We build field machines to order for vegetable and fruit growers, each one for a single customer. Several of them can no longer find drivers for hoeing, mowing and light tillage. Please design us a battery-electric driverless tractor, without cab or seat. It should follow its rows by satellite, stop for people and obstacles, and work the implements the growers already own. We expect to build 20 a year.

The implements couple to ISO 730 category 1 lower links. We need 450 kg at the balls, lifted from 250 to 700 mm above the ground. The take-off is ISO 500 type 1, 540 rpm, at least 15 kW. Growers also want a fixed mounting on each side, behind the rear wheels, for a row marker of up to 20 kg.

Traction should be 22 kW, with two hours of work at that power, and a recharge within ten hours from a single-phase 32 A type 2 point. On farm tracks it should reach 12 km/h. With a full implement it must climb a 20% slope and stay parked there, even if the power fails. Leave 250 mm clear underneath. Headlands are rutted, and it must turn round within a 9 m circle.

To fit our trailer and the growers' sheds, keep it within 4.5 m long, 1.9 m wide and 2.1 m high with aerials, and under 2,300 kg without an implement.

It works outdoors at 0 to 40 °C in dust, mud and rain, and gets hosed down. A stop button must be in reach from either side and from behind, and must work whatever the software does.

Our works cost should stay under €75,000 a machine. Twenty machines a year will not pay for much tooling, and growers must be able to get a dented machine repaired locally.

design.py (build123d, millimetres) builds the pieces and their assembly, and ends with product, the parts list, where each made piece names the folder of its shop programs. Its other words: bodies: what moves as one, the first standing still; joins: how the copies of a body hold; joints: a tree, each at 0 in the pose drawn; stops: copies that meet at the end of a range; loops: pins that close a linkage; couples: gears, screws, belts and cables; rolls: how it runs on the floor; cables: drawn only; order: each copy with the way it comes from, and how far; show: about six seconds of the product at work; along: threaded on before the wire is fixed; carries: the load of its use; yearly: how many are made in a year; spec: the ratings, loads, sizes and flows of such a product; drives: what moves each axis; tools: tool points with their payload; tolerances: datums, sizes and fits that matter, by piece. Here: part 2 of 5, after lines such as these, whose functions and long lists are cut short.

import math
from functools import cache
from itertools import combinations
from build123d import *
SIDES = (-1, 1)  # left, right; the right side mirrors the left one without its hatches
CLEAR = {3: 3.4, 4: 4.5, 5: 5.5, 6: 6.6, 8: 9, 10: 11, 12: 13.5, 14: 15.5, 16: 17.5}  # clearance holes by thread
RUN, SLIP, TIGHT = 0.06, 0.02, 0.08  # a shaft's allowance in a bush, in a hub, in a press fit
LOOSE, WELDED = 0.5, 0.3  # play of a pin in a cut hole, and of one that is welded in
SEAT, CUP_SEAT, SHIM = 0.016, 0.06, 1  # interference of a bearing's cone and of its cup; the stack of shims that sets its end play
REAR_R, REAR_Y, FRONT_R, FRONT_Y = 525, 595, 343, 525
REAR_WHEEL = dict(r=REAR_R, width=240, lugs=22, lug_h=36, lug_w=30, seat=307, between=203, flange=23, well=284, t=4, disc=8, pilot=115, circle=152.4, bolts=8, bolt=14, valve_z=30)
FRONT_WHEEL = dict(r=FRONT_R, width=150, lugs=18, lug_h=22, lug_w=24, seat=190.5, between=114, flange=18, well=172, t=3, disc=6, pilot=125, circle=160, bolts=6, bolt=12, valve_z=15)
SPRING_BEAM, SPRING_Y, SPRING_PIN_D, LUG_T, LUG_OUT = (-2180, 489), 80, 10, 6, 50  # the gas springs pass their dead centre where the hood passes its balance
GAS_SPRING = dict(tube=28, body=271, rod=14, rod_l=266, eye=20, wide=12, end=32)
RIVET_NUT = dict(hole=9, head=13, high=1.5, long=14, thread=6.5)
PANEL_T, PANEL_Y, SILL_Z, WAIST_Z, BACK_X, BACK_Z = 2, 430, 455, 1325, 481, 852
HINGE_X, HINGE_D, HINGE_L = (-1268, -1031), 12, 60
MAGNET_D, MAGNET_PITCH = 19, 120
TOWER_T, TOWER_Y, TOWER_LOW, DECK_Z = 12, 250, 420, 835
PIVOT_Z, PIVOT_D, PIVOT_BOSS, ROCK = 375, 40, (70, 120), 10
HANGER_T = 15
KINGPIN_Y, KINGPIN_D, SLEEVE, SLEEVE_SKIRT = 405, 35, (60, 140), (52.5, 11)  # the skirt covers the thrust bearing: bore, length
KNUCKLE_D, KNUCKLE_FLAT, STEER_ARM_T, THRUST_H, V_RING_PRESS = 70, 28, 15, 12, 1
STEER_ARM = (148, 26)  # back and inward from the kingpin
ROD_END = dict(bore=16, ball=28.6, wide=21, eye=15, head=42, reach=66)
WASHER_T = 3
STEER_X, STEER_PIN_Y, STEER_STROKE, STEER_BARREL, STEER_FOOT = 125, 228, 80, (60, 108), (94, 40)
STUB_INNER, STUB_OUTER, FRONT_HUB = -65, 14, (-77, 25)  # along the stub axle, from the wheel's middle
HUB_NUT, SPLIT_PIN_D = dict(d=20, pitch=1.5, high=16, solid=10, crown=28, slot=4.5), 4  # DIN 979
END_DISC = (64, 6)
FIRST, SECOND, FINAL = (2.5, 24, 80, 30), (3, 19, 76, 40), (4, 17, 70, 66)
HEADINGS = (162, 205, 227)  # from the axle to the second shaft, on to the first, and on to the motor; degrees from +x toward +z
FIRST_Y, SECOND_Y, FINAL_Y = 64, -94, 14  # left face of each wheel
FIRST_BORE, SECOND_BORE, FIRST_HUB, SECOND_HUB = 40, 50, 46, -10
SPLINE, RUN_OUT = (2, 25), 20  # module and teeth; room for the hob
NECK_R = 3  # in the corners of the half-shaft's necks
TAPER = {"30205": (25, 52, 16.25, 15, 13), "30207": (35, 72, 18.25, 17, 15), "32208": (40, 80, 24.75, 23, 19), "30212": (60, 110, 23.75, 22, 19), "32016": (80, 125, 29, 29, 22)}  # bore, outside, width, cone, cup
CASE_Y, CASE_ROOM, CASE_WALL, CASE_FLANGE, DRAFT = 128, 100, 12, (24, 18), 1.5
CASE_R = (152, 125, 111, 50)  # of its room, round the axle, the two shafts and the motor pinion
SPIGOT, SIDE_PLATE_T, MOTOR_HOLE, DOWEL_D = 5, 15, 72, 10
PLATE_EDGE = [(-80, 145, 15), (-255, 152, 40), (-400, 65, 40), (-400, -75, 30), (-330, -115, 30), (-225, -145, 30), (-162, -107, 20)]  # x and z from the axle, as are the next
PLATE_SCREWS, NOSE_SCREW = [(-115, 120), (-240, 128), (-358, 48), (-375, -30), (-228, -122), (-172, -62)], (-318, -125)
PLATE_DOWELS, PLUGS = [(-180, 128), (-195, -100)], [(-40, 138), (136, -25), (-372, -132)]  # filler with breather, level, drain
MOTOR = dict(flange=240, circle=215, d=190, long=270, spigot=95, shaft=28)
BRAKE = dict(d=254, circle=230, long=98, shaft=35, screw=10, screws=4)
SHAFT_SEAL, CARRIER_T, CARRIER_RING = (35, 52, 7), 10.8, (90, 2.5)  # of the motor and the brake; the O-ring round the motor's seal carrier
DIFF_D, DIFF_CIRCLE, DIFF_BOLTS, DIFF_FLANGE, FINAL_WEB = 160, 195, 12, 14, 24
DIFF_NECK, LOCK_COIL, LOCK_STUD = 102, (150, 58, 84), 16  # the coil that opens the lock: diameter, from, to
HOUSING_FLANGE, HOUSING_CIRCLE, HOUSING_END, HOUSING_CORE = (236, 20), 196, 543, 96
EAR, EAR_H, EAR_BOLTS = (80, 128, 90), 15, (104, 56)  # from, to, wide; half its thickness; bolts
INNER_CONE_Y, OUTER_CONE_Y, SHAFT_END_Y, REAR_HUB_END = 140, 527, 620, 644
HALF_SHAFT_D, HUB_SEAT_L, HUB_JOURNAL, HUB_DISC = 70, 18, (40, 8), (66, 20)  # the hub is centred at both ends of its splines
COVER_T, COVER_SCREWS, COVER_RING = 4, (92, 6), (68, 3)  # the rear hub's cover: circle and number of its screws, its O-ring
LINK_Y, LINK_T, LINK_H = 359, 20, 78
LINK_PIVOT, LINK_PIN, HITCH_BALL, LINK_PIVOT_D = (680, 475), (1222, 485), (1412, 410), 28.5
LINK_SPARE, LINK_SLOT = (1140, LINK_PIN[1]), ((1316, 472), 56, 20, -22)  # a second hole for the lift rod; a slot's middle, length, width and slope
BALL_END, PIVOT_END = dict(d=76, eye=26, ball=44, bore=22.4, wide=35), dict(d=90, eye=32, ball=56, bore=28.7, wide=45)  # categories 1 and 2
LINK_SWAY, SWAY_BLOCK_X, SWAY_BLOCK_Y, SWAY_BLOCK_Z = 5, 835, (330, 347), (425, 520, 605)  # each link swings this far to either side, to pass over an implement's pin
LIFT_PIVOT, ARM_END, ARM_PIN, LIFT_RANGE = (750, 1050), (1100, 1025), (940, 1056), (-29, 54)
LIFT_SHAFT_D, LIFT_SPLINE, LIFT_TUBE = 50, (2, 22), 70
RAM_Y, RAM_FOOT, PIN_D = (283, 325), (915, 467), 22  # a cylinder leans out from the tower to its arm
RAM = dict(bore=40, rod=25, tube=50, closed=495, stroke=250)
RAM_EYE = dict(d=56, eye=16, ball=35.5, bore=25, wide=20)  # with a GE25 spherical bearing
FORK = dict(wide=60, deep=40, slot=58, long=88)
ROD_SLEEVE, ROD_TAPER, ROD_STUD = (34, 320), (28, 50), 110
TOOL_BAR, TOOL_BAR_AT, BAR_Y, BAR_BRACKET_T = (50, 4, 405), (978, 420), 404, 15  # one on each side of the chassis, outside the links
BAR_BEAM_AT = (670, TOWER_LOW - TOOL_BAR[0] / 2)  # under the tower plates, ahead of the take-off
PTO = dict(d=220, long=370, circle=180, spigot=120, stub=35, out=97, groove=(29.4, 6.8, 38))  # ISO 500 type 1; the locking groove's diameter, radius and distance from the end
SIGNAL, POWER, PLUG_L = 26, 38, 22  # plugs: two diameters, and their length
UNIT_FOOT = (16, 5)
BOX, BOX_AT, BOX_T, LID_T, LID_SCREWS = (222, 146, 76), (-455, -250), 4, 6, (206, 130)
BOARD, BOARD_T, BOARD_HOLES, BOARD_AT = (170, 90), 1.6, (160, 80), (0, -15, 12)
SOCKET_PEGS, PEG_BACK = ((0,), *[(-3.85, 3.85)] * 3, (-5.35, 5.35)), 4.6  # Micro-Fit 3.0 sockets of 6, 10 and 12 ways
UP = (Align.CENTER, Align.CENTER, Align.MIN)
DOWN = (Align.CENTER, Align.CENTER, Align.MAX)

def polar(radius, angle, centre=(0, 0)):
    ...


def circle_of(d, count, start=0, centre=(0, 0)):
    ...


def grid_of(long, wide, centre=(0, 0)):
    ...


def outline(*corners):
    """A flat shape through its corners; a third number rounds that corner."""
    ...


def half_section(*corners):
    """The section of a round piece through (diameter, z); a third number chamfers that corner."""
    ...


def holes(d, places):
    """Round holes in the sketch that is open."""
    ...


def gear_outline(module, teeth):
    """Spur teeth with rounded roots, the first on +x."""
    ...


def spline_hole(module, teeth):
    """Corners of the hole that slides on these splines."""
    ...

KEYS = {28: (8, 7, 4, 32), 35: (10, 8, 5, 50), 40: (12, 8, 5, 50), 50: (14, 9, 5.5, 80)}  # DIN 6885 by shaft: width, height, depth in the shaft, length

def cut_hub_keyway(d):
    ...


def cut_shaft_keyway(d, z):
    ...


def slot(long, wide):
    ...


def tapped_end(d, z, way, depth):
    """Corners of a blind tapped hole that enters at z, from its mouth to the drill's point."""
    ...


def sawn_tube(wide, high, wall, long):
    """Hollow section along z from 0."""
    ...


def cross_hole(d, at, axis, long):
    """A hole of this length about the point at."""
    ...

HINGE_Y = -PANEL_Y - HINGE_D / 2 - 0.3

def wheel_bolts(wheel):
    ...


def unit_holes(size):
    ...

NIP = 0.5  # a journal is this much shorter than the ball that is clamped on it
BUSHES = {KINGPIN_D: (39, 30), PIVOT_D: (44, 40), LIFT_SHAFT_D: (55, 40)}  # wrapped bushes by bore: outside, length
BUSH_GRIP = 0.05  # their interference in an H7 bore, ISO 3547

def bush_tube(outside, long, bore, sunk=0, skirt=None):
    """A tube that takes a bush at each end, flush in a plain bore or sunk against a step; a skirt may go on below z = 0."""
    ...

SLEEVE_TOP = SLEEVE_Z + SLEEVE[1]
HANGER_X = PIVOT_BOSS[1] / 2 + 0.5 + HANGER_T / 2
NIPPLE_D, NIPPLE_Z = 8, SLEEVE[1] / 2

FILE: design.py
def make_kingpin_sleeve():
    with BuildPart() as sleeve:
        add(bush_tube(*SLEEVE, KINGPIN_D, skirt=SLEEVE_SKIRT))
        cross_hole(NIPPLE_D, (-SLEEVE[0] / 2, 0, NIPPLE_Z), (1, 0, 0), KINGPIN_D)
    return sleeve.part


PIVOT_L = 2 * HANGER_X + HANGER_T


def make_pivot_pin():
    d = PIVOT_D - RUN
    with BuildPart() as pin:
        revolve(half_section((0, -8), (d + 12, -8, 1), (d + 12, 0), (d, 0), (d, PIVOT_L - 0.3, 1.5), *tapped_end(16, PIVOT_L - 0.3, -1, 30)), Axis.Z)
    return pin.part


KINGPIN_L = SLEEVE_TOP + 0.5 - FRONT_R + KNUCKLE_FLAT + 8


def make_kingpin():
    """z = 0 is its top; the lower end is pressed through the stub axle and welded."""
    with BuildPart() as pin:
        revolve(half_section((0, -KINGPIN_L), (KINGPIN_D - RUN, -KINGPIN_L, 1), (KINGPIN_D - RUN, 0, 1), *tapped_end(16, 0, -1, 30)), Axis.Z)
    return pin.part


KINGPIN_W, KINGPIN_BORE = KINGPIN_Y - FRONT_Y, KINGPIN_D - 0.1
STUB_END, SPLIT_PIN_Z = STUB_OUTER + 25, STUB_OUTER + WASHER_T + HUB_NUT["solid"] + SPLIT_PIN_D


def make_stub_axle():
    """Along z from the wheel's middle; the kingpin's bore runs along y."""
    back, front = KINGPIN_W - KNUCKLE_D / 2, KINGPIN_W + KNUCKLE_D / 2
    inner, outer = TAPER["30207"][0] - SLIP, TAPER["30205"][0] - SLIP
    with BuildPart() as stub:
        revolve(half_section((0, back), (KNUCKLE_D, back, 2), (KNUCKLE_D, front, 2), (50, front), (50, STUB_INNER, 1.5), (inner, STUB_INNER), (inner, STUB_INNER + 24), (outer, STUB_OUTER - 22), (outer, STUB_OUTER - 1, 0.8),
                             (HUB_NUT["d"], STUB_OUTER - 1), (HUB_NUT["d"], STUB_END, 1.5), (0, STUB_END)), Axis.Z)
        for s in SIDES:
            with Locations((0, s * (KNUCKLE_FLAT + 10), KINGPIN_W)):
                Box(KNUCKLE_D, 20, KNUCKLE_D, mode=Mode.SUBTRACT)
        cross_hole(KINGPIN_BORE, (0, 0, KINGPIN_W), (0, 1, 0), KNUCKLE_D)
        cross_hole(SPLIT_PIN_D, (0, 0, SPLIT_PIN_Z), (1, 0, 0), KNUCKLE_D)
    return stub.part


STEER_ARM_L = math.hypot(*STEER_ARM)


def make_steering_arm():
    with BuildPart() as arm:
        with BuildSketch():
            add(outline((-38, -42, 36), (STEER_ARM_L + 20, -19, 16), (STEER_ARM_L + 20, 19, 16), (-38, 42, 36)))
            holes(KINGPIN_D + 0.2, [(0, 0)])
            holes(ROD_END["bore"] + 0.2, [(STEER_ARM_L, 0)])
        extrude(amount=STEER_ARM_T)
    return arm.part


TIE_ROD_L = math.hypot(STEER_ARM[0] - STEER_X, KINGPIN_Y - STEER_ARM[1] - STEER_PIN_Y)
TIE_TUBE_L = 72


def make_tie_tube():
    """The toe-in is set by half turns of a rod end, and locked by the nuts."""
    with BuildPart() as tube:
        revolve(half_section((16, 0), (26, 0, 1), (26, TIE_TUBE_L, 1), (16, TIE_TUBE_L)), Axis.Z)
    return tube.part


FRONT_FLANGE, CAGE_ROOM, CAP_FLATS, CAP_COLLAR, CAP_H = 14, 63, 50, 8, 26


def make_front_hub():
    inner, outer = ((bore, outside - CUP_SEAT, wide) for bore, outside, wide, *_ in (TAPER["30207"], TAPER["30205"]))
    start, end = FRONT_HUB
    face, first, second = -FRONT_WHEEL["disc"] / 2, STUB_INNER + inner[2], STUB_OUTER - outer[2]
    with BuildPart() as hub:
        revolve(half_section((inner[1], start, 1), (92, start, 1.5), (92, face - FRONT_FLANGE - 8), (108, face - FRONT_FLANGE), (190, face - FRONT_FLANGE, 1), (190, face, 1), (FRONT_WHEEL["pilot"], face), (FRONT_WHEEL["pilot"], end - 15, 2),
                             (76, end), (outer[1], end, 0.8), (outer[1], second), (45, second), (45, first + 12), (CAGE_ROOM, first + 5), (CAGE_ROOM, first), (inner[1], first)), Axis.Z)
        with Locations(*wheel_bolts(FRONT_WHEEL)):
            Cylinder(FRONT_WHEEL["bolt"] / 2, 60, mode=Mode.SUBTRACT)
    return hub.part


def make_hub_cap():
    seat = TAPER["30205"][1] - CUP_SEAT + TIGHT
    with BuildPart() as cap:
        revolve(half_section((44, -8), (seat, -8, 0.8), (seat, 0), (62, 0), (62, 6), (55, CAP_COLLAR), (55, CAP_H, 4), (0, CAP_H), (0, 22), (44, 22)), Axis.Z)
        with BuildSketch(Plane.XY.offset(CAP_COLLAR)):
            Circle(CAP_FLATS)
            RegularPolygon(CAP_FLATS / 2, 8, major_radius=False, mode=Mode.SUBTRACT)
        extrude(amount=CAP_H, mode=Mode.SUBTRACT)
    return cap.part


def make_end_disc():
    with BuildPart() as disc:
        Cylinder(END_DISC[0] / 2, END_DISC[1], align=UP)
        Cylinder(CLEAR[16] / 2, 20, mode=Mode.SUBTRACT)
    return disc.part


# ---------------------------------------------------------------- transaxle; z of these pieces runs across the tractor
def shaft_places():
    """Axle, second shaft, first shaft and motor, as x and z from the axle."""
    places = [(0, 0)]
    for (module, pinion, wheel, _), heading in zip((FINAL, SECOND, FIRST), HEADINGS):
        places.append(polar(module * (pinion + wheel) / 2, math.radians(heading), places[-1]))
    return places


AXLE_XZ, SECOND_XZ, FIRST_XZ, MOTOR_XZ = SHAFTS = shaft_places()


def seen(side, places):
    """Places of the gear case as x and y of a piece on that side; a third number stays."""
    return [(x, -side * z, *more) for x, z, *more in places]


def case_outline(side, offset):
    """Round the gears, this far outside the case's room."""
    rounds = [(at, r + offset) for at, r in zip(SHAFTS, CASE_R)]
    normals = [math.atan2(b[1] - a[1], b[0] - a[0]) - math.acos((ra - rb) / math.dist(a, b)) for (a, ra), (b, rb) in zip(rounds, rounds[1:] + rounds[:1])]
    arcs = [seen(side, [polar(r, a + (b - a) % math.tau * k / 2, at) for k in range(3)])[::-side] for (at, r), a, b in zip(rounds, normals[-1:] + normals, normals)][::-side]
    with BuildSketch() as shape:
        with BuildLine():
            for arc, after in zip(arcs, arcs[1:] + arcs[:1]):
                ThreePointArc(*arc)
                Line(arc[-1], after[0])
        make_face()
    return shape.sketch


@cache
def flange_holes(side):
    """Fourteen screws and two dowels, evenly spaced round the case's joint."""
    line = case_outline(-1, CASE_WALL + CASE_FLANGE[0] / 2 + 1).wire()
    places = seen(side, [(round((line @ (k / 16)).X), round((line @ (k / 16)).Y)) for k in range(16)])
    return [p for k, p in enumerate(places) if k % 8], places[::8]


def case_bores(side):
    return list(zip(seen(side, SHAFTS), [TAPER[number][1] for number in ("32016", "32208", "30207")] + [MOTOR_HOLE] * (side > 0)))


def case_side_holes(side):
    """Tapped holes in the outer face, by thread."""
    return {12: circle_of(HOUSING_CIRCLE, 6, 30), 10: seen(side, PLATE_SCREWS + [NOSE_SCREW] * (side > 0)), **({16: seen(side, PLUGS)} if side < 0 else {})}


def case_room(side, stock=0):
    """The hollow of half the case, from this far beyond its joint."""
    with BuildPart() as room:
        extrude(Plane.XY.offset(-stock) * case_outline(side, stock * math.tan(math.radians(DRAFT))), CASE_ROOM + stock, taper=DRAFT)
        fillet(room.faces().sort_by(Axis.Z)[-1].edges(), 6)
    return room.part


def case_body(side, stock=0):
    """The outside of half the case, with this much stock on its joint and its outer face."""
    wall, joint = CASE_WALL + stock * math.tan(math.radians(DRAFT)), Plane.XY.offset(-stock)
    with BuildPart() as body:
        extrude(joint * case_outline(side, wall), CASE_Y + 2 * stock, taper=DRAFT)
        extrude(joint * case_outline(side, wall + CASE_FLANGE[0]), CASE_FLANGE[1] + stock, taper=DRAFT)
        fillet(body.faces().filter_by(Axis.Z).sort_by(Axis.Z)[1].inner_wires()[0].edges(), 4)
    return body.part


def make_case_half(side):
    screws, dowels = flange_holes(side)
    with BuildPart() as case:
        add(case_body(side))
        add(case_room(side), mode=Mode.SUBTRACT)
        for d, places in [*[(d, [at]) for at, d in case_bores(side)], *case_side_holes(side).items(), (DOWEL_D, seen(side, PLATE_DOWELS)), *[(LOCK_STUD + LOOSE, seen(side, PLUGS[:1]))] * (side > 0)]:
            with Locations(*[(x, y, CASE_Y) for x, y in places]):
                Cylinder(d / 2, CASE_Y - CASE_ROOM + 8, align=DOWN, mode=Mode.SUBTRACT)
        for d, places in ((10 if side > 0 else CLEAR[10], screws), (DOWEL_D, dowels)):
            with Locations(*places):
                Cylinder(d / 2, CASE_FLANGE[1], align=UP, mode=Mode.SUBTRACT)
    return case.part


def make_left_case():
    return make_case_half(-1)


def make_right_case():
    return make_case_half(1)


COUNTERBORE, LEAD_IN = (18, 10.5), 1
MOTOR_BOLTS, BRAKE_SCREWS = circle_of(MOTOR["circle"], 4, HEADINGS[2] + 45, MOTOR_XZ), circle_of(BRAKE["circle"], BRAKE["screws"], 0, FIRST_XZ)
SIDE_PLATES = {-1: (FIRST_XZ, BRAKE["d"] + 6, SHAFT_SEAL[1], BRAKE["screw"], BRAKE_SCREWS), 1: (MOTOR_XZ, MOTOR["flange"], MOTOR["spigot"], 12, MOTOR_BOLTS)}  # centre, flange, bore, thread, tapped holes


def side_plate(side):
    """Closes the bearing bores of one side, and carries the brake or the motor."""
    (centre, flange, bore, thread, tapped), screws = SIDE_PLATES[side], case_side_holes(side)[10]
    with BuildPart() as plate:
        with BuildSketch():
            add(outline(*seen(side, PLATE_EDGE)))
            with Locations(*seen(side, [centre])):
                Circle(flange / 2)
            holes(CLEAR[10], screws)
            for d, places in ((bore, [centre]), (DOWEL_D, PLATE_DOWELS), (thread, tapped)):
                holes(d, seen(side, places))
        extrude(amount=SIDE_PLATE_T)
        with Locations(*[(x, y, SIDE_PLATE_T) for x, y in screws]):
            Cylinder(COUNTERBORE[0] / 2, COUNTERBORE[1], align=DOWN, mode=Mode.SUBTRACT)
        with Locations((*seen(side, [centre])[0], SIDE_PLATE_T)):
            Cone(bore / 2, bore / 2 + LEAD_IN, LEAD_IN, align=DOWN, mode=Mode.SUBTRACT)
    return plate.part


def make_brake_plate():
    return side_plate(-1)


def make_motor_plate():
    return side_plate(1)


def make_seal_carrier():
    """It lies in the motor plate's bore, between the case and the motor's spigot, and keeps the gear oil from the motor."""
    outside, bore, cord = MOTOR["spigot"] - RUN, SHAFT_SEAL[1], CARRIER_RING[1]
    floor, (low, high) = MOTOR["spigot"] - 1.6 * cord, (CARRIER_T / 2 + s * 0.68 * cord for s in SIDES)
    with BuildPart() as carrier:
        revolve(half_section((bore, 0, 0.8), (outside, 0, 0.8), (outside, low), (floor, low), (floor, high), (outside, high), (outside, CARRIER_T, 0.5), (bore - 8, CARRIER_T), (bore - 8, SHAFT_SEAL[2] + 1), (bore, SHAFT_SEAL[2] + 1)), Axis.Z)
    return carrier.part


def tip_d(module, teeth):
    return module * (teeth + 2)


def root_d(module, teeth):
    return module * (teeth - 2.5)


def cut_teeth(module, teeth, start, end):
    """Hobs the gaps into the blank that is open."""
    with BuildSketch(Plane.XY.offset(start)) as gaps:
        Circle(tip_d(module, teeth) / 2 + 1)
        add(gear_outline(module, teeth), mode=Mode.SUBTRACT)
    extrude(gaps.sketch, end - start, mode=Mode.SUBTRACT)


CUP_Y = CASE_Y - SHIM
FIRST_CONE_Y, SECOND_CONE_Y, DIFF_CONE_Y = CUP_Y - TAPER["30207"][2], CUP_Y - TAPER["32208"][2], CUP_Y - SPIGOT - TAPER["32016"][2]
PINION_SPAN = [(y - over, y + stage[3] + over) for y, stage, over in ((FIRST_Y, FIRST, 2), (SECOND_Y, SECOND, 2), (FINAL_Y, FINAL, 3))]
BRAKE_KEY_Y, BRAKE_SHAFT_Y = -CASE_Y - SIDE_PLATE_T - 33, -CASE_Y - SIDE_PLATE_T - 63
FIRST_KEY_Y, SECOND_KEY_Y, MOTOR_KEY_Y = (FIRST_HUB + FIRST_CONE_Y) / 2, (SECOND_HUB - SECOND_CONE_Y) / 2, sum(PINION_SPAN[0]) / 2 + 3


def make_motor_pinion():
    (start, end), tip, bore = PINION_SPAN[0], tip_d(*FIRST[:2]), MOTOR["shaft"]
    with BuildPart() as pinion:
        revolve(half_section((bore, start, 0.8), (tip, start), (tip, end), (44, end), (44, end + 8, 1), (bore, end + 8, 0.8)), Axis.Z)
        cut_teeth(*FIRST[:2], start, end)
        cut_hub_keyway(bore)
    return pinion.part


def keyed_wheel(stage, y, bore, hub, start, end):
    module, _, teeth, wide = stage
    tip = tip_d(module, teeth)
    with BuildPart() as wheel:
        revolve(half_section((bore, start, 1), (hub, start, 1), (hub, y - 3), (hub + 6, y), (tip, y), (tip, y + wide), (hub + 6, y + wide), (hub, y + wide + 3), (hub, end, 1), (bore, end, 1)), Axis.Z)
        cut_teeth(module, teeth, y, y + wide)
        cut_hub_keyway(bore)
    return wheel.part


def make_first_wheel():
    return keyed_wheel(FIRST, FIRST_Y, FIRST_BORE, 58, FIRST_HUB, FIRST_CONE_Y)


def make_second_wheel():
    return keyed_wheel(SECOND, SECOND_Y, SECOND_BORE, 70, -SECOND_CONE_Y, SECOND_HUB)


def make_final_wheel():
    module, _, teeth, wide = FINAL
    tip, rim = tip_d(module, teeth), 236
    with BuildPart() as wheel:
        revolve(half_section((DIFF_D, FINAL_Y, 1.5), (tip, FINAL_Y), (tip, FINAL_Y + wide), (rim, FINAL_Y + wide, 2), (rim, FINAL_Y + FINAL_WEB, 4), (DIFF_D, FINAL_Y + FINAL_WEB, 1)), Axis.Z)
        cut_teeth(module, teeth, FINAL_Y, FINAL_Y + wide)
        with Locations(*circle_of(DIFF_CIRCLE, DIFF_BOLTS)):
            Cylinder(CLEAR[12] / 2, 200, mode=Mode.SUBTRACT)
    return wheel.part


def make_first_shaft():
    (start, end), tip, cone, body = PINION_SPAN[1], tip_d(*SECOND[:2]), TAPER["30207"][0] + SEAT, 47
    brake, seat = BRAKE["shaft"] - SLIP, FIRST_BORE - SLIP
    with BuildPart() as shaft:
        revolve(half_section((0, BRAKE_SHAFT_Y), (brake, BRAKE_SHAFT_Y, 1.5), (brake, 1 - CASE_Y), (cone, 1 - CASE_Y, 0.8), (cone, -FIRST_CONE_Y), (body, -FIRST_CONE_Y), (body, start), (tip, start), (tip, end), (body, end),
                             (body, FIRST_HUB), (seat, FIRST_HUB), (seat, FIRST_CONE_Y - 0.5, 0.8), (cone, FIRST_CONE_Y - 0.5), (cone, CASE_Y - 1, 0.8), (0, CASE_Y - 1)), Axis.Z)
        cut_teeth(*SECOND[:2], start, end)
        cut_shaft_keyway(FIRST_BORE, FIRST_KEY_Y)
        cut_shaft_keyway(BRAKE["shaft"], BRAKE_KEY_Y)
    return shaft.part


def make_second_shaft():
    (start, end), tip, cone, body, seat = PINION_SPAN[2], tip_d(*FINAL[:2]), TAPER["32208"][0] + SEAT, 57, SECOND_BORE - SLIP
    with BuildPart() as shaft:
        revolve(half_section((0, 1 - CASE_Y), (cone, 1 - CASE_Y, 0.8), (cone, 0.5 - SECOND_CONE_Y), (seat, 0.5 - SECOND_CONE_Y, 0.8), (seat, SECOND_HUB), (body, SECOND_HUB), (body, start), (tip, start), (tip, end),
                             (52, end), (52, SECOND_CONE_Y), (cone, SECOND_CONE_Y), (cone, CASE_Y - 1, 0.8), (0, CASE_Y - 1)), Axis.Z)
        cut_teeth(*FINAL[:2], start, end)
        cut_shaft_keyway(SECOND_BORE, SECOND_KEY_Y)
    return shaft.part


HOUSING_D, EAR_STOCK = (150, 134), 3  # at the flange and at the wheel
HOUSING_NECK = CASE_Y + HOUSING_FLANGE[1]
HOUSING_BORE = (INNER_CONE_Y + TAPER["30212"][2], OUTER_CONE_Y - TAPER["30212"][2])


def housing_ears():
    """Both ears as cast, with draft from the parting at y = 0."""
    with BuildPart() as ears:
        with BuildSketch(Plane.XZ):
            with Locations((0, TOWER_Y)):
                RectangleRounded(2 * EAR[1], EAR[2], 8)
        extrude(amount=EAR_H + EAR_STOCK, both=True, taper=DRAFT)
    return ears.part


def make_axle_housing():
    seat, spigot = TAPER["30212"][1] - CUP_SEAT, TAPER["32016"][1] - RUN
    with BuildPart() as housing:
        revolve(half_section((0, CASE_Y - SPIGOT), (spigot, CASE_Y - SPIGOT, 0.8), (spigot, CASE_Y), (HOUSING_FLANGE[0], CASE_Y, 1), (HOUSING_FLANGE[0], HOUSING_NECK), (HOUSING_D[0] + 12, HOUSING_NECK),
                             (HOUSING_D[0] + 12, HOUSING_NECK + 7), (HOUSING_D[0], HOUSING_NECK + 19), (HOUSING_D[1], HOUSING_END - 60), (HOUSING_D[1], HOUSING_END, 1.5), (0, HOUSING_END)), Axis.Z)
        add(housing_ears())
        revolve(half_section((0, CASE_Y - SPIGOT), (seat + 2, CASE_Y - SPIGOT), (seat, CASE_Y - SPIGOT + 1), (seat, HOUSING_BORE[0]), (HOUSING_CORE, HOUSING_BORE[0]), (HOUSING_CORE, HOUSING_BORE[1]),
                             (seat, HOUSING_BORE[1]), (seat, HOUSING_END - 1), (seat + 2, HOUSING_END), (0, HOUSING_END)), Axis.Z, mode=Mode.SUBTRACT)
        for s in SIDES:  # the chassis stands on the ears
            with Locations((s * (EAR[0] + 29), EAR_H + 5, TOWER_Y)):
                Box(60, 10, EAR[2] + 10, mode=Mode.SUBTRACT)
        for x, z in grid_of(2 * EAR_BOLTS[0], EAR_BOLTS[1], (0, TOWER_Y)):
            cross_hole(16, (x, 0, z), (0, 1, 0), 50)
        with Locations(*[(x, y, CASE_Y) for x, y in circle_of(HOUSING_CIRCLE, 6, 30)]):
            Cylinder(CLEAR[12] / 2, HOUSING_FLANGE[1], align=UP, mode=Mode.SUBTRACT)
    return housing.part


SHAFT_START_Y, SPLINE_L = 18, 66
CIRCLIPS = {10: (9.6, 1), 16: (15.2, 1), 19: (18, 1.2), 22: (21, 1.2), 60: (57, 2)}  # DIN 471 by shaft: groove, thickness
CIRCLIP = CIRCLIPS[60]
SPLINES = [(SHAFT_START_Y, SHAFT_START_Y + SPLINE_L), (OUTER_CONE_Y + HUB_SEAT_L + RUN_OUT, SHAFT_END_Y - HUB_JOURNAL[1])]
NECK_D, NECKS = root_d(*SPLINE) - 0.5, [(SPLINES[0][1] - NECK_R, SPLINES[0][1] + RUN_OUT), (SPLINES[1][0] - RUN_OUT, SPLINES[1][0] + NECK_R)]
HUB_FLOOR = SPLINES[1][1] + 1  # the disc bears here, clear of the shaft, and clamps hub, outer cone and shims against the shaft's shoulder


def make_half_shaft():
    tip, seat, journal, start, end = tip_d(*SPLINE), TAPER["30212"][0] + SEAT, HUB_JOURNAL[0] - SLIP, SPLINES[0][0], SPLINES[1][1]
    (a, b), (c, d), groove, shoulder = *NECKS, INNER_CONE_Y - CIRCLIP[1] - 0.15, OUTER_CONE_Y - TAPER["30212"][3] - SHIM
    with BuildPart() as shaft:
        revolve(half_section((0, start), (tip, start), (tip, a), (NECK_D, a), (NECK_D, b), (tip, b), (tip, groove - 6), (seat, groove - 6, 1), (seat, groove), (CIRCLIP[0], groove), (CIRCLIP[0], INNER_CONE_Y), (seat, INNER_CONE_Y),
                             (seat, HOUSING_BORE[0]), (HALF_SHAFT_D, HOUSING_BORE[0] + 5), (HALF_SHAFT_D, shoulder, 0.5), (seat, shoulder), (seat, c, 1),
                             (NECK_D, c), (NECK_D, d), (tip, d), (tip, end), (journal, end), (journal, SHAFT_END_Y, 0.5), *tapped_end(16, SHAFT_END_Y, -1, 30)), Axis.Z)
        fillet(shaft.edges().filter_by(GeomType.CIRCLE).filter_by(lambda edge: math.isclose(2 * edge.radius, NECK_D)), NECK_R)
        for span in SPLINES:
            cut_teeth(*SPLINE, *span)
    return shaft.part


HUB_SEAL, REAR_FLANGE, RING_STEP, COVER_THREAD = (90, 110, 12), 20, 2.3, (8, 14)
HUB_PILOT = root_d(*SPLINE) + 1.6  # the bore that the broach starts from


def rear_hub_blank():
    face, seat, splines, ring = REAR_Y - REAR_WHEEL["disc"] / 2, TAPER["30212"][0], SPLINES[1][0], COVER_RING[0] + 2 * COVER_RING[1]
    with BuildPart() as hub:
        revolve(half_section((seat, OUTER_CONE_Y, 1), (HUB_SEAL[0], OUTER_CONE_Y, 2), (HUB_SEAL[0], face - REAR_FLANGE - 12), (HUB_SEAL[0] + 24, face - REAR_FLANGE), (190, face - REAR_FLANGE, 1), (190, face, 1),
                             (REAR_WHEEL["pilot"], face), (REAR_WHEEL["pilot"], REAR_HUB_END, 1.5), (ring, REAR_HUB_END), (ring, REAR_HUB_END - RING_STEP), (HUB_DISC[0], REAR_HUB_END - RING_STEP, 0.5), (HUB_DISC[0], HUB_FLOOR),
                             (HUB_PILOT, HUB_FLOOR), (HUB_PILOT, splines), (seat, splines - 7)), Axis.Z)
    return hub.part


def make_rear_hub():
    with BuildPart() as hub:
        add(rear_hub_blank())
        extrude(outline(*spline_hole(*SPLINE)), REAR_HUB_END, mode=Mode.SUBTRACT)
        with Locations(*[(x, y, REAR_Y) for x, y in wheel_bolts(REAR_WHEEL)]):
            Cylinder(REAR_WHEEL["bolt"] / 2, 60, mode=Mode.SUBTRACT)
        tapped = turned((0, REAR_HUB_END), *tapped_end(COVER_THREAD[0], REAR_HUB_END, -1, COVER_THREAD[1]))
        with Locations(*circle_of(*COVER_SCREWS)):
            add(tapped, mode=Mode.SUBTRACT)
    return hub.part


def make_hub_disc():
    """It centres the hub's outer end on the shaft's journal."""
    (d, t), (bore, deep) = HUB_DISC, HUB_JOURNAL
    with BuildPart() as disc:
        revolve(half_section((bore, 0, 0.5), (d - RUN, 0, 0.8), (d - RUN, t, 0.8), (CLEAR[16], t), (CLEAR[16], deep), (bore, deep)), Axis.Z)
    return disc.part


def make_hub_cover():
    """With its O-ring it shuts in the oil that creeps along the splines."""
    with BuildPart() as cover:
        with BuildSketch():
            Circle(REAR_WHEEL["pilot"] / 2 - 1.5)
            holes(CLEAR[COVER_THREAD[0]], circle_of(*COVER_SCREWS))
        extrude(amount=COVER_T)
    return cover.part


# ---------------------------------------------------------------- hitch
LIFT_END = LINK_Y + LINK_T / 2
ARM_PIN_D, ARM_COLLAR_D = 32, 40
LIFT_SPLINES = [(-LIFT_END, LINK_T / 2 - LINK_Y), (LINK_Y - LINK_T / 2, LIFT_END)]


def make_lift_shaft():
    tip, neck, start = tip_d(*LIFT_SPLINE), root_d(*LIFT_SPLINE) - 0.5, LIFT_SPLINES[1][0]
    half = [*tapped_end(16, LIFT_END, -1, 30)[::-1], (tip, LIFT_END), (tip, start), (neck, start), (neck, start - RUN_OUT), (LIFT_SHAFT_D - RUN, start - RUN_OUT)]
    with BuildPart() as shaft:
        revolve(half_section(*half, *[(d, -z) for d, z in half[::-1]]), Axis.Z)
        for span in LIFT_SPLINES:
            cut_teeth(*LIFT_SPLINE, *span)
    return shaft.part


def lift_arm_blank():
    """About the lift shaft, with the hole that the broach starts from."""
    pin, end = ((x - LIFT_PIVOT[0], z - LIFT_PIVOT[1]) for x, z in (ARM_PIN, ARM_END))
    with BuildPart() as arm:
        with BuildSketch(Plane.XZ):
            add(outline((-45, -45, 44), (195, -30, 60), (255, -10, 60), (300, -20, 20), (322, -50), (end[0] + 10, 6), (270, 38, 200), (180, 46, 300), (-45, 46, 44)))
            holes(root_d(*LIFT_SPLINE) + 1, [(0, 0)])
            holes(ARM_PIN_D + WELDED, [pin])
            holes(BALL_END["d"], [end])  # the ball end is welded into this hollow
        extrude(amount=LINK_T / 2, both=True)
    return arm.part


def make_lift_arm():
    with BuildPart() as arm:
        add(lift_arm_blank())
        extrude(Plane.XZ * outline(*spline_hole(*LIFT_SPLINE)), LINK_T, both=True, mode=Mode.SUBTRACT)
    return arm.part


ARM_COLLAR = LINK_Y - LINK_T / 2 - RAM_Y[1] - RAM_EYE["wide"] / 2


def make_arm_pin():
    """Along z from the arm's inner face toward the middle of the tractor."""
    journal, end = RAM_EYE["bore"] - RUN, ARM_COLLAR + RAM_EYE["wide"] - NIP
    with BuildPart() as pin:
        revolve(half_section((0, -LINK_T), (ARM_PIN_D, -LINK_T, 2), (ARM_PIN_D, 0), (ARM_COLLAR_D, 0), (ARM_COLLAR_D, ARM_COLLAR, 3), (journal, ARM_COLLAR, 0.8), (journal, end, 1), *tapped_end(10, end, -1, 22)), Axis.Z)
    return pin.part

def make_lower_link():
    """About its pivot. A ball end is welded into the hollow at each end."""
    pin, spare, middle, ball = ((x - LINK_PIVOT[0], z - LINK_PIVOT[1]) for x, z in (LINK_PIN, LINK_SPARE, LINK_SLOT[0], HITCH_BALL))
    h = LINK_H / 2
    with BuildPart() as link:
        with BuildSketch(Plane.XZ):
            add(outline((20, 9 - h), (90, -h, 100), (622, -h, 25), (ball[0] - 26, ball[1] - 22), (ball[0] + 20, ball[1] + 28), (658, h - 4, 50), (560, h), (90, h, 100), (20, h - 9)))
            holes(PIVOT_END["d"], [(0, 0)])
            holes(PIN_D + LOOSE, [pin, spare])
            with Locations(middle):
                SlotOverall(*LINK_SLOT[1:], mode=Mode.SUBTRACT)
            holes(BALL_END["d"], [ball])
        extrude(amount=LINK_T / 2, both=True)
    return link.part


def make_sway_block():
    """It stands out from a tower plate, along y from 0, and stops a link's inward swing; its ramp steadies a raised implement."""
    (free, close), (low, ramp, high) = (y - TOWER_Y - TOWER_T / 2 for y in SWAY_BLOCK_Y), SWAY_BLOCK_Z
    with BuildPart() as block:
        with BuildSketch(Plane.YZ):
            add(outline((0, low), (free, low, 10), (free, ramp, 100), (close, high, 10), (0, high)))
        extrude(amount=LINK_T / 2, both=True)
    return block.part


FORK_GAP, ARM_FORK_GAP, FORK_ROOT, FORK_CHAMFER = LINK_T + 2, BALL_END["wide"] + 1, 6, 8


def rod_fork(gap):
    """The pin lies along y; the rod leaves along -z."""
    with BuildPart() as fork:
        with Locations((0, 0, FORK["deep"] / 2)):
            Box(FORK["deep"], FORK["wide"], FORK["long"] + FORK["deep"] / 2, align=DOWN)
        chamfer(fork.edges().filter_by(Axis.Y).group_by(Axis.Z)[-1], FORK_CHAMFER)
        with BuildSketch(Plane.YZ):
            add(outline((-gap / 2, FORK["deep"]), (-gap / 2, -FORK["slot"], FORK_ROOT), (gap / 2, -FORK["slot"], FORK_ROOT), (gap / 2, FORK["deep"])))
        extrude(amount=FORK["deep"], both=True, mode=Mode.SUBTRACT)
        cross_hole(PIN_D + LOOSE, (0, 0, 0), (0, 1, 0), FORK["wide"])
        with Locations((0, 0, FORK_ROOT - FORK["slot"])):
            Cylinder(10, FORK["long"], align=DOWN, mode=Mode.SUBTRACT)
    return fork.part


def make_rod_fork():
    return rod_fork(FORK_GAP)


def make_arm_fork():
    return rod_fork(ARM_FORK_GAP)


def make_rod_sleeve():
    """A turnbuckle: the thread at z = 0 is right-hand, the other left-hand, so that a turn levels the implement by 5 mm."""
    (d, long), (end, taper) = ROD_SLEEVE, ROD_TAPER
    with BuildPart() as sleeve:
        revolve(half_section(*tapped_end(20, 0, 1, 60)[::-1], (end, 0), (d, taper), (d, long - taper), (end, long), *tapped_end(20, long, -1, 60)), Axis.Z)
        cross_hole(10, (0, 0, long / 2), (0, 1, 0), d)  # for a tommy bar
    return sleeve.part


def make_tool_bar():
    side, wall, long = TOOL_BAR
    return sawn_tube(side, side, wall, long)


def make_bar_beam():
    side, wall, _ = TOOL_BAR
    return sawn_tube(side, side, wall, 2 * BAR_Y)


def make_bar_bracket():
    """From the beam back to a tool bar; its raised end stops the link's outward swing."""
    (x, z), (beam, low) = TOOL_BAR_AT, BAR_BEAM_AT
    with BuildPart() as bracket:
        with BuildSketch(Plane.XZ):
            add(outline((beam - 32, low - 42, 8), (x, low - 42, 8), (x + 32, z - 32, 8), (x + 32, z + 32, 8), (x - 40, z + 32, 20), (x - 80, low + 32, 20), (beam - 32, low + 32, 8)))
        extrude(amount=BAR_BRACKET_T / 2, both=True)
    return bracket.part


# ---------------------------------------------------------------- controller
BOX_SOCKETS, BOX_SOCKET_D, BOX_SOCKET_Z, BOX_R = (-60, -30, 0, 30, 60), 20, 18, 8


def make_controller_tray():
    """A die-cast box on two feet, with posts for its lid, bosses for the board and a membrane vent."""
    long, wide, high = BOX
    with BuildPart() as tray:
        with BuildSketch():
            RectangleRounded(long, wide, BOX_R)
        extrude(amount=high)
        Box(long + 2 * UNIT_FOOT[0], wide - 2 * BOX_R, UNIT_FOOT[1], align=UP)
        with Locations(*unit_holes(BOX)):
            Cylinder(CLEAR[6] / 2, UNIT_FOOT[1], align=UP, mode=Mode.SUBTRACT)
        with BuildSketch(Plane.XY.offset(BOX_T)):
            RectangleRounded(long - 2 * BOX_T, wide - 2 * BOX_T, BOX_R - BOX_T)
        extrude(amount=high, mode=Mode.SUBTRACT)
        for places, top, d, deep in ((grid_of(*LID_SCREWS), high, 4, 14), (grid_of(*BOARD_HOLES, BOARD_AT), BOARD_AT[2], 3, 8)):
            with Locations(*[(x, y, top) for x, y in places]):
                Cylinder(1.5 * d, top - BOX_T, align=DOWN)
                Cylinder(d / 2, deep, align=DOWN, mode=Mode.SUBTRACT)
        for x in BOX_SOCKETS:
            cross_hole(BOX_SOCKET_D, (x, wide / 2, BOX_SOCKET_Z), (0, 1, 0), 3 * BOX_T)
        with Locations(Plane((0, -wide / 2, high / 2), z_dir=(0, -1, 0))):
            Cylinder(8.5, 7, align=UP)
    return tray.part


def make_controller_lid():  # its gasket lies in a groove and is left off
    with BuildPart() as cover:
        with BuildSketch():
            RectangleRounded(*BOX[:2], BOX_R)
            holes(CLEAR[4], grid_of(*LID_SCREWS))
        extrude(amount=LID_T)
        with BuildSketch():
            RectangleRounded(*[size - 2 * BOX_R for size in LID_SCREWS], BOX_R)
        extrude(amount=LID_T / 2, mode=Mode.SUBTRACT)
    return cover.part


def make_tray_socket():
    return turned((0, PLUG_L), (SIGNAL, PLUG_L, 1), (SIGNAL, 0), (BOX_SOCKET_D, 0), (BOX_SOCKET_D, -2 * BOX_T, 0.6), (0, -2 * BOX_T))


def make_control_board():
    with BuildPart() as board:
        with BuildSketch():
            Rectangle(*BOARD)
            holes(3.2, grid_of(*BOARD_HOLES))
            holes(3, [(x + peg, BOARD[1] / 2 - PEG_BACK) for x, pegs in zip(BOX_SOCKETS, SOCKET_PEGS) for peg in pegs])
        extrude(amount=BOARD_T)
    return board.part


# ---------------------------------------------------------------- standard parts
HEX = {4: 7, 5: 8, 6: 10, 8: 13, 10: 16, 12: 18, 14: 21, 16: 24, 20: 30}  # across flats by thread
HEX_HEAD = {8: 5.3, 10: 6.4, 12: 7.5, 14: 8.8, 16: 10}
CAP_HEAD = {4: 7, 5: 8.5, 6: 10, 8: 13, 10: 16, 12: 18}
LOCK_NUT = {4: (3.2, 5), 5: (4.7, 6.2), 6: (5.2, 7), 12: (10.8, 14.4), 16: (14.8, 19.6)}  # height of the hexagon, and over the nylon


@cache
def turned(*corners):
    with BuildPart() as part:
        revolve(half_section(*corners), Axis.Z)
    return part.part


def hexagon(flats):
    with BuildSketch() as shape:
        RegularPolygon(flats / 2, 6, major_radius=False)
    return shape.sketch


@cache
def make_bolt(d, long):
    with BuildPart() as bolt:
        extrude(hexagon(HEX[d]), HEX_HEAD[d])
        add(turned((0, 0), (d, 0), (d, -long, 0.6), (0, -long)))
    return bolt.part


@cache
def make_cap_screw(d, long):
    with BuildPart() as screw:
        add(turned((0, d), (CAP_HEAD[d], d, d / 10), (CAP_HEAD[d], 0), (d, 0), (d, -long, 0.6), (0, -long)))
        extrude(Plane.XY.offset(d) * hexagon(round(0.8 * d)), -0.55 * d, mode=Mode.SUBTRACT)
    return screw.part


def make_pan_screw(d, long, head, high):
    return turned((0, high), (0.5 * head, high), (head, 0.4 * high), (head, 0), (d, 0), (d, -long, d / 8), (0, -long))


@cache
def make_thin_nut(d):
    with BuildPart() as nut:
        extrude(hexagon(HEX[d]), d / 2)
        Cylinder(d / 2, 2 * d, mode=Mode.SUBTRACT)
    return nut.part


@cache
def make_lock_nut(d):
    with BuildPart() as nut:
        extrude(hexagon(HEX[d]), LOCK_NUT[d][0])
        Cylinder(0.45 * HEX[d], LOCK_NUT[d][1], align=UP)
        Cylinder(d / 2, 4 * d, mode=Mode.SUBTRACT)
    return nut.part


@cache
def make_castle_nut():
    d, _, high, solid, crown, slot_w = HUB_NUT.values()
    with BuildPart() as nut:
        extrude(hexagon(HEX[d]), solid)
        Cylinder(crown / 2, high, align=UP)
        Cylinder(d / 2, 4 * d, mode=Mode.SUBTRACT)
        with Locations((0, 0, solid)), PolarLocations(0, 3):
            Box(2 * crown, slot_w, high, align=UP, mode=Mode.SUBTRACT)
    return nut.part


@cache
def make_split_pin():
    """Half-round wire along x, its legs bent apart round the castle nut's crown."""
    wire, crown = 0.9 * SPLIT_PIN_D, HUB_NUT["crown"] / 2 + 0.1
    eye = -crown - 0.75 * wire
    with BuildPart() as pin:
        with BuildSketch():
            SlotArc(Edge.make_circle(crown + wire / 4, start_angle=-40, end_angle=40), wire / 2)
            with Locations((eye, 0)):
                Circle(wire)
        extrude(amount=wire / 2 + 0.05, both=True)
        with Locations((wire / 4, 0, 0)):
            Cylinder(wire / 2, 2 * crown, rotation=(0, 90, 0))
        cross_hole(wire, (eye, 0, 0), (0, 0, 1), 2 * wire)
        add_box((eye, 2 * crown), (-0.05, 0.05), (-wire, wire), mode=Mode.SUBTRACT)
    return pin.part


@cache
def make_o_ring(bore, cord):
    with BuildPart() as ring:
        Torus((bore + cord) / 2, cord / 2)
    return ring.part


def make_v_ring():
    """It is stretched over a kingpin sleeve, and its lip presses on the steering arm at z = 0."""
    seat, lip = SLEEVE[0], -V_RING_PRESS
    bore = seat - 2 * V_RING_PRESS
    return turned((bore, 1.5), (seat + 9, lip), (seat + 10, lip), (seat + 10, 0.4), (seat + 4, 2.6), (seat + 10, 3), (seat + 6, 7), (bore, 7))


@cache
def make_grease_nipple():
    with BuildPart() as nipple:
        extrude(hexagon(9), 3)
        add(turned((0, -5.5), (NIPPLE_D, -5.5, 0.6), (NIPPLE_D, 0), (6, 3), (4.9, 4.4), (4.9, 5.8), (6.5, 6.8), (6.5, 7.9), (3.2, 10.5), (0, 10.5)))
    return nipple.part


def make_ring(bore, outside, high):
    """A washer, standoff, seal or bearing ring."""
    return turned((bore, 0), (outside, 0), (outside, high), (bore, high))


SHIMS = {"First": (56, 72), "Second": (63, 80), "Differential": (112, 125), "Axle": (60.2, 70)}  # bore, outside


def make_shim(name):
    bore, outside = SHIMS[name]
    return make_ring(bore, outside - 0.2, SHIM)


def make_rivet_nut():  # its collar behind the wall is left off
    hole, head, high, long, tapped = RIVET_NUT.values()
    return turned((7.2, high), (head, high), (head, 0), (hole, 0), (hole, -long, 0.4), (6, -long), (6, tapped - long), (7.2, tapped - long))


TERMINAL_T, TERMINAL_END = 1, (25, 0, 3.3)


@cache
def make_ring_terminal():
    end, _, radius = TERMINAL_END
    with BuildPart() as terminal:
        add(make_ring(6.4, 12, TERMINAL_T))
        add_box((5, 13), (-1.7, 1.7), (0, TERMINAL_T))
        with Locations(Plane(TERMINAL_END, z_dir=(-1, 0, 0))):
            Cylinder(radius - 0.05, end - 11, align=UP)
    return terminal.part


def make_dowel():
    return turned((0, 0), (DOWEL_D, 0, 1), (DOWEL_D, 24, 1), (0, 24))


def make_stud():
    return turned((0, 0), (20, 0, 0.6), (20, -ROD_STUD, 0.6), (0, -ROD_STUD))


def make_bush(bore):
    outside, long = BUSHES[bore][0] + BUSH_GRIP, BUSHES[bore][1]
    return turned((bore, 0), (outside, 0, 0.6), (outside, long, 0.6), (bore, long))


def make_seal(bore, outside, high):
    return turned((bore, 0), (outside, 0, 0.8), (outside, high), (outside - 4, high), (outside - 4, 2), (bore + 4, 2), (bore + 4, high - 2), (bore, high - 2))


def raceway(number, z):
    """Diameter of a taper bearing's outer raceway."""
    bore, outside = TAPER[number][:2]
    return bore + 0.6 * (outside - bore) + 0.4 * z


def make_cup(number):
    """The cup's back lies on z = 0."""
    _, outside, _, _, cup = TAPER[number]
    return turned((raceway(number, 0), 0), (outside, 0, 0.8), (outside, cup, 0.5), (raceway(number, cup), cup))


def make_cone(number):
    """Cone and rollers, as they lie in the cup."""
    bore, outside, wide, cone, cup = TAPER[number]
    rib = bore + 0.4 * (outside - bore)
    return turned((bore, wide - cone, 0.5), (rib, wide - cone), (rib, 3), (raceway(number, 3) - RUN, 3), (raceway(number, cup) - RUN, cup), (rib, cup), (rib, wide), (bore, wide, 1))


def make_thrust_race(top):
    """51107: the shaft washer with the balls, or the housing washer."""
    return turned((37, 8.5), (52, 8.5), (52, THRUST_H), (37, THRUST_H)) if top else turned((KINGPIN_D, 0), (52, 0), (52, 3.5), (49, 3.5), (49, 8.5), (39, 8.5), (39, 3.5), (KINGPIN_D, 3.5))


@cache
def make_key(d):
    wide, high, _, long = KEYS[d]
    with BuildPart() as key:
        extrude(slot(long, wide), high)
    return key.part


@cache
def make_circlip(d):
    groove, t = CIRCLIPS[d]
    with BuildPart() as clip:
        add(make_ring(groove, groove + 2 + d / 8, t))
        Box(d, d / 10, 10, align=(Align.MIN, Align.CENTER, Align.CENTER), mode=Mode.SUBTRACT)
    return clip.part


def make_clevis_pin(d, grip):
    """Headed, with a circlip's groove this far under the head."""
    groove, t = CIRCLIPS[d]
    return turned((0, 5), (1.5 * d, 5, 1), (1.5 * d, 0), (d, 0), (d, -grip), (groove, -grip), (groove, -grip - t - 0.1), (d, -grip - t - 0.1), (d, -grip - 5, 1), (0, -grip - 5))


def make_plug():
    with BuildPart() as plug:
        add(turned((0, 3), (21, 3), (21, 0), (16, 0), (16, -12, 0.6), (0, -12)))
        extrude(Plane.XY.offset(3) * hexagon(8), -7.5, mode=Mode.SUBTRACT)
    return plug.part


def make_breather():
    with BuildPart() as breather:
        extrude(hexagon(22), 8)
        add(turned((0, 16), (18, 16, 2), (18, 0), (16, 0), (16, -12, 0.6), (0, -12)))
    return breather.part


def make_bar_cap():
    side, wall, _ = TOOL_BAR
    with BuildPart() as cap:
        with BuildSketch():
            RectangleRounded(side, side, 2 * wall)
        extrude(amount=5)
        fillet(cap.edges().group_by(Axis.Z)[-1], 2)
        with BuildSketch():
            RectangleRounded(side - 2 * wall, side - 2 * wall, wall)
            RectangleRounded(side - 4 * wall, side - 4 * wall, wall, mode=Mode.SUBTRACT)
        extrude(amount=-15)
    return cap.part


def make_grommet(hole, wall):
    return turned((hole - 8, -2), (hole + 4, -2), (hole + 4, 0), (hole, 0), (hole, wall), (hole + 6, wall), (hole + 6, wall + 2), (hole - 8, wall + 2))


@cache
def make_rod_end():
    """Male, its shank along x."""
    with BuildPart() as body:
        Cylinder(ROD_END["head"] / 2, ROD_END["eye"])
        with Locations(Plane.YZ.offset(18)):
            Cylinder(ROD_END["bore"] / 2, ROD_END["reach"] - 18, align=UP)
        Sphere(ROD_END["ball"] / 2 + RUN / 2, mode=Mode.SUBTRACT)
    return body.part


@cache
def make_rod_ball():
    with BuildPart() as ball:
        Sphere(ROD_END["ball"] / 2)
        Box(40, 40, ROD_END["wide"], mode=Mode.INTERSECT)
        Cylinder(ROD_END["bore"] / 2, 40, mode=Mode.SUBTRACT)
    return ball.part


def ball_eye(end):
    with BuildPart() as eye:
        add(turned((0, -end["eye"] / 2), (end["d"], -end["eye"] / 2, 3), (end["d"], end["eye"] / 2, 3), (0, end["eye"] / 2)))
        Sphere(end["ball"] / 2 + RUN / 2, mode=Mode.SUBTRACT)
    return eye.part


def eye_ball(end):
    half, bore = end["wide"] / 2, end["bore"]
    with BuildPart() as ball:
        Sphere(end["ball"] / 2)
        add(turned((bore, -half, 1), (end["d"], -half), (end["d"], half), (bore, half, 1)), mode=Mode.INTERSECT)
    return ball.part


@cache
def make_ball_end():
    half = BALL_END["eye"] / 2
    with BuildPart() as end:
        add(eye_ball(BALL_END))
        add(turned((BALL_END["bore"], -half), (BALL_END["d"], -half, 3), (BALL_END["d"], half, 3), (BALL_END["bore"], half)))
    return end.part


def add_spring_eye():
    """Its pin lies along y, and its neck stands up along z."""
    eye, wide = GAS_SPRING["eye"], GAS_SPRING["wide"]
    Cylinder(eye / 2, wide, rotation=(90, 0, 0))
    Box(0.8 * eye, wide, GAS_SPRING["end"], align=UP)
    cross_hole(SPRING_PIN_D + 0.1, (0, 0, 0), (0, 1, 0), wide)


@cache
def make_spring_tube():
    d, start, bore = GAS_SPRING["tube"], GAS_SPRING["end"], GAS_SPRING["rod"] + 0.2
    end = start + GAS_SPRING["body"]
    with BuildPart() as tube:
        add(turned((0, start), (d, start, 3), (d, end, 2), (bore, end), (bore, start + 6), (0, start + 6)))
        add_spring_eye()
    return tube.part


@cache
def make_spring_rod():
    with BuildPart() as rod:
        with Locations((0, 0, GAS_SPRING["end"])):
            Cylinder(GAS_SPRING["rod"] / 2, GAS_SPRING["rod_l"], align=UP)
        add_spring_eye()
    return rod.part


@cache
def make_hinge_half(pin):
    """A barrel hinge along z, parted at z = 0. The pin's half has a flat toward +y to weld on."""
    end, tip = HINGE_L / 2, HINGE_D / 2
    if not pin:
        return turned((0, end), (tip, end), (HINGE_D, end - tip), (HINGE_D, 0.1), (7.05, 0.1), (7.05, 19), (0, 19))
    with BuildPart() as half:
        add(turned((0, -end), (tip, -end), (HINGE_D, tip - end), (HINGE_D, 0), (7, 0), (7, 18, 0.5), (0, 18)))
        add_box((-3.5, 3.5), (0, -PANEL_Y - HINGE_Y), (tip - end, 0))
    return half.part


def make_magnet():
    with BuildPart() as magnet:
        add(turned((0, PANEL_T), (MAGNET_D, PANEL_T, 0.3), (MAGNET_D, 0), (0, 0)))
        extrude(slot(3 * MAGNET_D, MAGNET_D + 4), -4)
    return magnet.part


# ---------------------------------------------------------------- bought drives
def add_socket(at, way, d=SIGNAL):
    """A keyed round socket with its plug, on the piece that is open."""
    with Locations(Plane(at, z_dir=way)):
        Cylinder(d / 2, PLUG_L, align=UP)


def add_box(*spans, mode=Mode.ADD):
    """A block between these x, y and z."""
    with Locations(tuple((a + b) / 2 for a, b in spans)):
        Box(*[abs(b - a) for a, b in spans], mode=mode)


MOTOR_FACE, FLANGE_T = CASE_Y + SIDE_PLATE_T, 12
MOTOR_PLUGS = [(x, -145, MOTOR_FACE + 20) for x in (-22, 22)]  # phases, resolver


def make_traction_motor():
    """z runs across the tractor; the terminal box stands toward -y."""
    end = MOTOR_FACE + MOTOR["long"]
    with BuildPart() as motor:
        with BuildSketch(Plane.XY.offset(MOTOR_FACE)):
            Circle(MOTOR["flange"] / 2)
            holes(CLEAR[12], circle_of(MOTOR["circle"], 4, 45))
        extrude(amount=FLANGE_T)
        add(turned((0, MOTOR_FACE - 4), (MOTOR["spigot"] - RUN, MOTOR_FACE - 4, 0.8), (MOTOR["spigot"] - RUN, MOTOR_FACE), (MOTOR["d"], MOTOR_FACE), (MOTOR["d"], end, 12), (0, end)))
        add_box((-45, 45), (-165, -80), (MOTOR_FACE + 20, MOTOR_FACE + 90))
        for at, d in zip(MOTOR_PLUGS, (POWER, SIGNAL)):
            add_socket(at, (0, 0, -1), d)
        add(turned((0, MOTOR_FACE - 4), (35 + RUN, MOTOR_FACE - 4), (35 + RUN, MOTOR_FACE + 59.9), (131, MOTOR_FACE + 59.9), (131, MOTOR_FACE + 190.1), (0, MOTOR_FACE + 190.1)), mode=Mode.SUBTRACT)
    return motor.part


def make_traction_rotor():
    tip, shoulder, d = PINION_SPAN[0][0] + 0.5, PINION_SPAN[0][1] + 8, MOTOR["shaft"] - SLIP
    with BuildPart() as rotor:
        revolve(half_section(*tapped_end(10, tip, 1, 22)[::-1], (d, tip, 1), (d, shoulder), (35, shoulder), (35, MOTOR_FACE + 60), (130, MOTOR_FACE + 60), (130, MOTOR_FACE + 190), (0, MOTOR_FACE + 190)), Axis.Z)
        cut_shaft_keyway(MOTOR["shaft"], MOTOR_KEY_Y)
    return rotor.part


BRAKE_WAY = (*polar(1, math.radians(135)), 0)
BRAKE_PLUG = Vector(BRAKE_WAY) * (BRAKE["d"] / 2 - 2) + (0, 0, MOTOR_FACE + 40)


def make_brake():
    z, end = MOTOR_FACE, MOTOR_FACE + BRAKE["long"]
    with BuildPart() as brake:
        add(turned((70, z), (BRAKE["d"], z), (BRAKE["d"], end, 3), (0, end), (0, end - 30), (70, end - 30), (70, z + 24.1), (202, z + 24.1), (202, z + 11.9), (70, z + 11.9)))
        with Locations(*[(x, y, z) for x, y in circle_of(BRAKE["circle"], BRAKE["screws"])]):
            Cylinder(CLEAR[BRAKE["screw"]] / 2, BRAKE["long"], align=UP, mode=Mode.SUBTRACT)
        add_socket(BRAKE_PLUG, BRAKE_WAY, 16)
    return brake.part


def make_brake_disc():
    bore, z = BRAKE["shaft"], MOTOR_FACE
    with BuildPart() as disc:
        add(turned((bore, z + 6, 0.5), (69.9, z + 6), (69.9, z + 12), (200, z + 12), (200, z + 24), (69.9, z + 24), (69.9, z + 60), (bore, z + 60)))
        cut_hub_keyway(bore)
    return disc.part


SIDE_GEAR = (72, SHAFT_START_Y - 2, SPLINES[0][1])  # diameter, from, to


def make_differential():
    d, start, end = SIDE_GEAR
    bore, trunnion, tip = 62, TAPER["32016"][0] + SEAT, CASE_Y - SPIGOT - 1
    half = [(0, start - 0.1), (d + RUN, start - 0.1), (d + RUN, end + 0.1), (bore, end + 0.1), (bore, tip), (trunnion, tip, 1), (trunnion, DIFF_CONE_Y), (92, DIFF_CONE_Y), (DIFF_NECK, end), (DIFF_NECK, 50), (DIFF_D - SLIP, 40, 2)]
    with BuildPart() as case:
        revolve(half_section(*half, *[(c[0], -c[1], *c[2:]) for c in half[::-1]]), Axis.Z)
        with BuildSketch(Plane.XY.offset(FINAL_Y)):
            Circle(DIFF_CIRCLE / 2 + 14)
            holes(CLEAR[12], circle_of(DIFF_CIRCLE, DIFF_BOLTS))
        extrude(amount=-DIFF_FLANGE)
    return case.part


LOCK_AT, LOCK_END = seen(1, PLUGS)[0], CASE_Y + 20


def make_lock_coil():
    """It stands round the differential's neck. Its arm ends in a hollow stud, which takes the leads out through the case above the oil."""
    d, start, end = LOCK_COIL
    with BuildPart() as coil:
        add(make_ring(DIFF_NECK + 1, d, end - start).moved(Pos(0, 0, start)))
        with BuildSketch(Plane.XY.offset(end)):
            SlotCenterPoint(Vector(LOCK_AT) * 0.75, LOCK_AT, 24)
        extrude(amount=8)
        with Locations(LOCK_AT):
            add(turned((0, end), (22, end), (22, CASE_ROOM), (LOCK_STUD, CASE_ROOM), (LOCK_STUD, LOCK_END, 1), (0, LOCK_END)))
    return coil.part


@cache
def make_side_gear():
    d, start, end = SIDE_GEAR
    with BuildPart() as gear:
        with BuildSketch(Plane.XY.offset(start)):
            Circle(d / 2)
            add(outline(*spline_hole(*SPLINE)), mode=Mode.SUBTRACT)
        extrude(amount=end - start)
    return gear.part


PTO_PLUG = (0, PTO["d"] / 2 + 22, 10 - PTO["long"])


def make_take_off_motor():
    """z points to the rear from the flange's face; y is up."""
    with BuildPart() as motor:
        add(turned((0, -PTO["long"]), (PTO["d"], -PTO["long"], 10), (PTO["d"], -130, 4), (190, -130), (190, -25), (PTO["d"], -25), (PTO["d"], 0, 1), (PTO["spigot"], 0), (PTO["spigot"], TOWER_T, 1),
                   (45 + RUN, TOWER_T), (45 + RUN, -59.9), (81, -59.9), (81, -100.1), (0, -100.1)))
        add_box((-45, 45), (90, PTO["d"] / 2 + 45), (PTO_PLUG[2], PTO_PLUG[2] + 90))
        add_socket(PTO_PLUG, (0, 0, -1), POWER)
        with Locations(*circle_of(PTO["circle"], 4, 45)):
            Cylinder(6, 24, align=DOWN, mode=Mode.SUBTRACT)
    return motor.part


def make_take_off_shaft():
    """The stub is ISO 500 type 1: 35 mm, six splines 8.7 wide, with the groove that a yoke locks in."""
    end = TOWER_T + PTO["out"]
    with BuildPart() as shaft:
        add(turned((0, -100), (80, -100), (80, -60), (45, -60), (45, TOWER_T + 10, 1), (29, TOWER_T + 10), (29, end), (0, end)))
        with BuildSketch(Plane.XY.offset(TOWER_T + 10)):
            for turn in (0, 60, 120):
                Rectangle(PTO["stub"], 8.7, rotation=turn)
            Circle(PTO["stub"] / 2, mode=Mode.INTERSECT)
        extrude(amount=PTO["out"] - 10)
        floor, radius, back = PTO["groove"]
        with Locations((0, 0, end - back)):
            Torus(floor / 2 + radius, radius, mode=Mode.SUBTRACT)
        add(turned((28, end), (PTO["stub"] + 1, end), (PTO["stub"] + 1, end - 7)), mode=Mode.SUBTRACT)
    return shaft.part


PISTON, PORT = 30, (14, 12)  # length of a piston; a hose port's diameter and height
RAM_BORE = (150, 150 + PISTON + RAM["stroke"])
RAM_PORTS = (RAM_BORE[0] + 10, RAM_BORE[1] - 10, RAM_BORE[0] + 40)  # oil, breather, position sensor
RAM_NUB = (20, 36, 95)  # the capped test port: diameter, length, height over the eye


def add_eye():
    add(ball_eye(RAM_EYE), rotation=(90, 0, 0))


@cache
def make_lift_barrel():
    top = RAM_BORE[1] + 20
    with BuildPart() as barrel:
        add(turned((0, 23), (24, 23), (24, 32), (RAM["tube"], 32, 4), (RAM["tube"], top, 2), (RAM["rod"] + RUN, top), (RAM["rod"] + RUN, RAM_BORE[1]), (RAM["bore"], RAM_BORE[1]), (RAM["bore"], RAM_BORE[0]), (0, RAM_BORE[0])))
        add_eye()
        with Locations(*[Plane((1 - RAM["tube"] / 2, 0, z), z_dir=(-1, 0, 0)) for z in RAM_PORTS]):
            Cylinder(PORT[0] / 2, PORT[1] + 1, align=UP)
        d, long, z = RAM_NUB
        nub = turned((0, 0), (d - 4, 0), (d - 4, long - 16), (d, long - 16), (d, long, 3), (0, long))
        with Locations(Plane((RAM["tube"] / 2 - 2, 0, z), z_dir=(1, 0, 0))):
            add(nub)
    return barrel.part


@cache
def make_lift_ram():
    """About its eye."""
    end, piston = RAM_BORE[0] - RAM["closed"], RAM["bore"] - RUN
    with BuildPart() as ram:
        add(turned((0, -23), (RAM["rod"], -23, 1), (RAM["rod"], end + PISTON), (piston, end + PISTON), (piston, end), (0, end)))
        add_eye()
    return ram.part


STEER_PORT_Y, STEER_FOOT_T, STEER_ROD_D = 70, 13, 30
STEER_FORK = ROD_END["wide"] + 16  # over both jaws
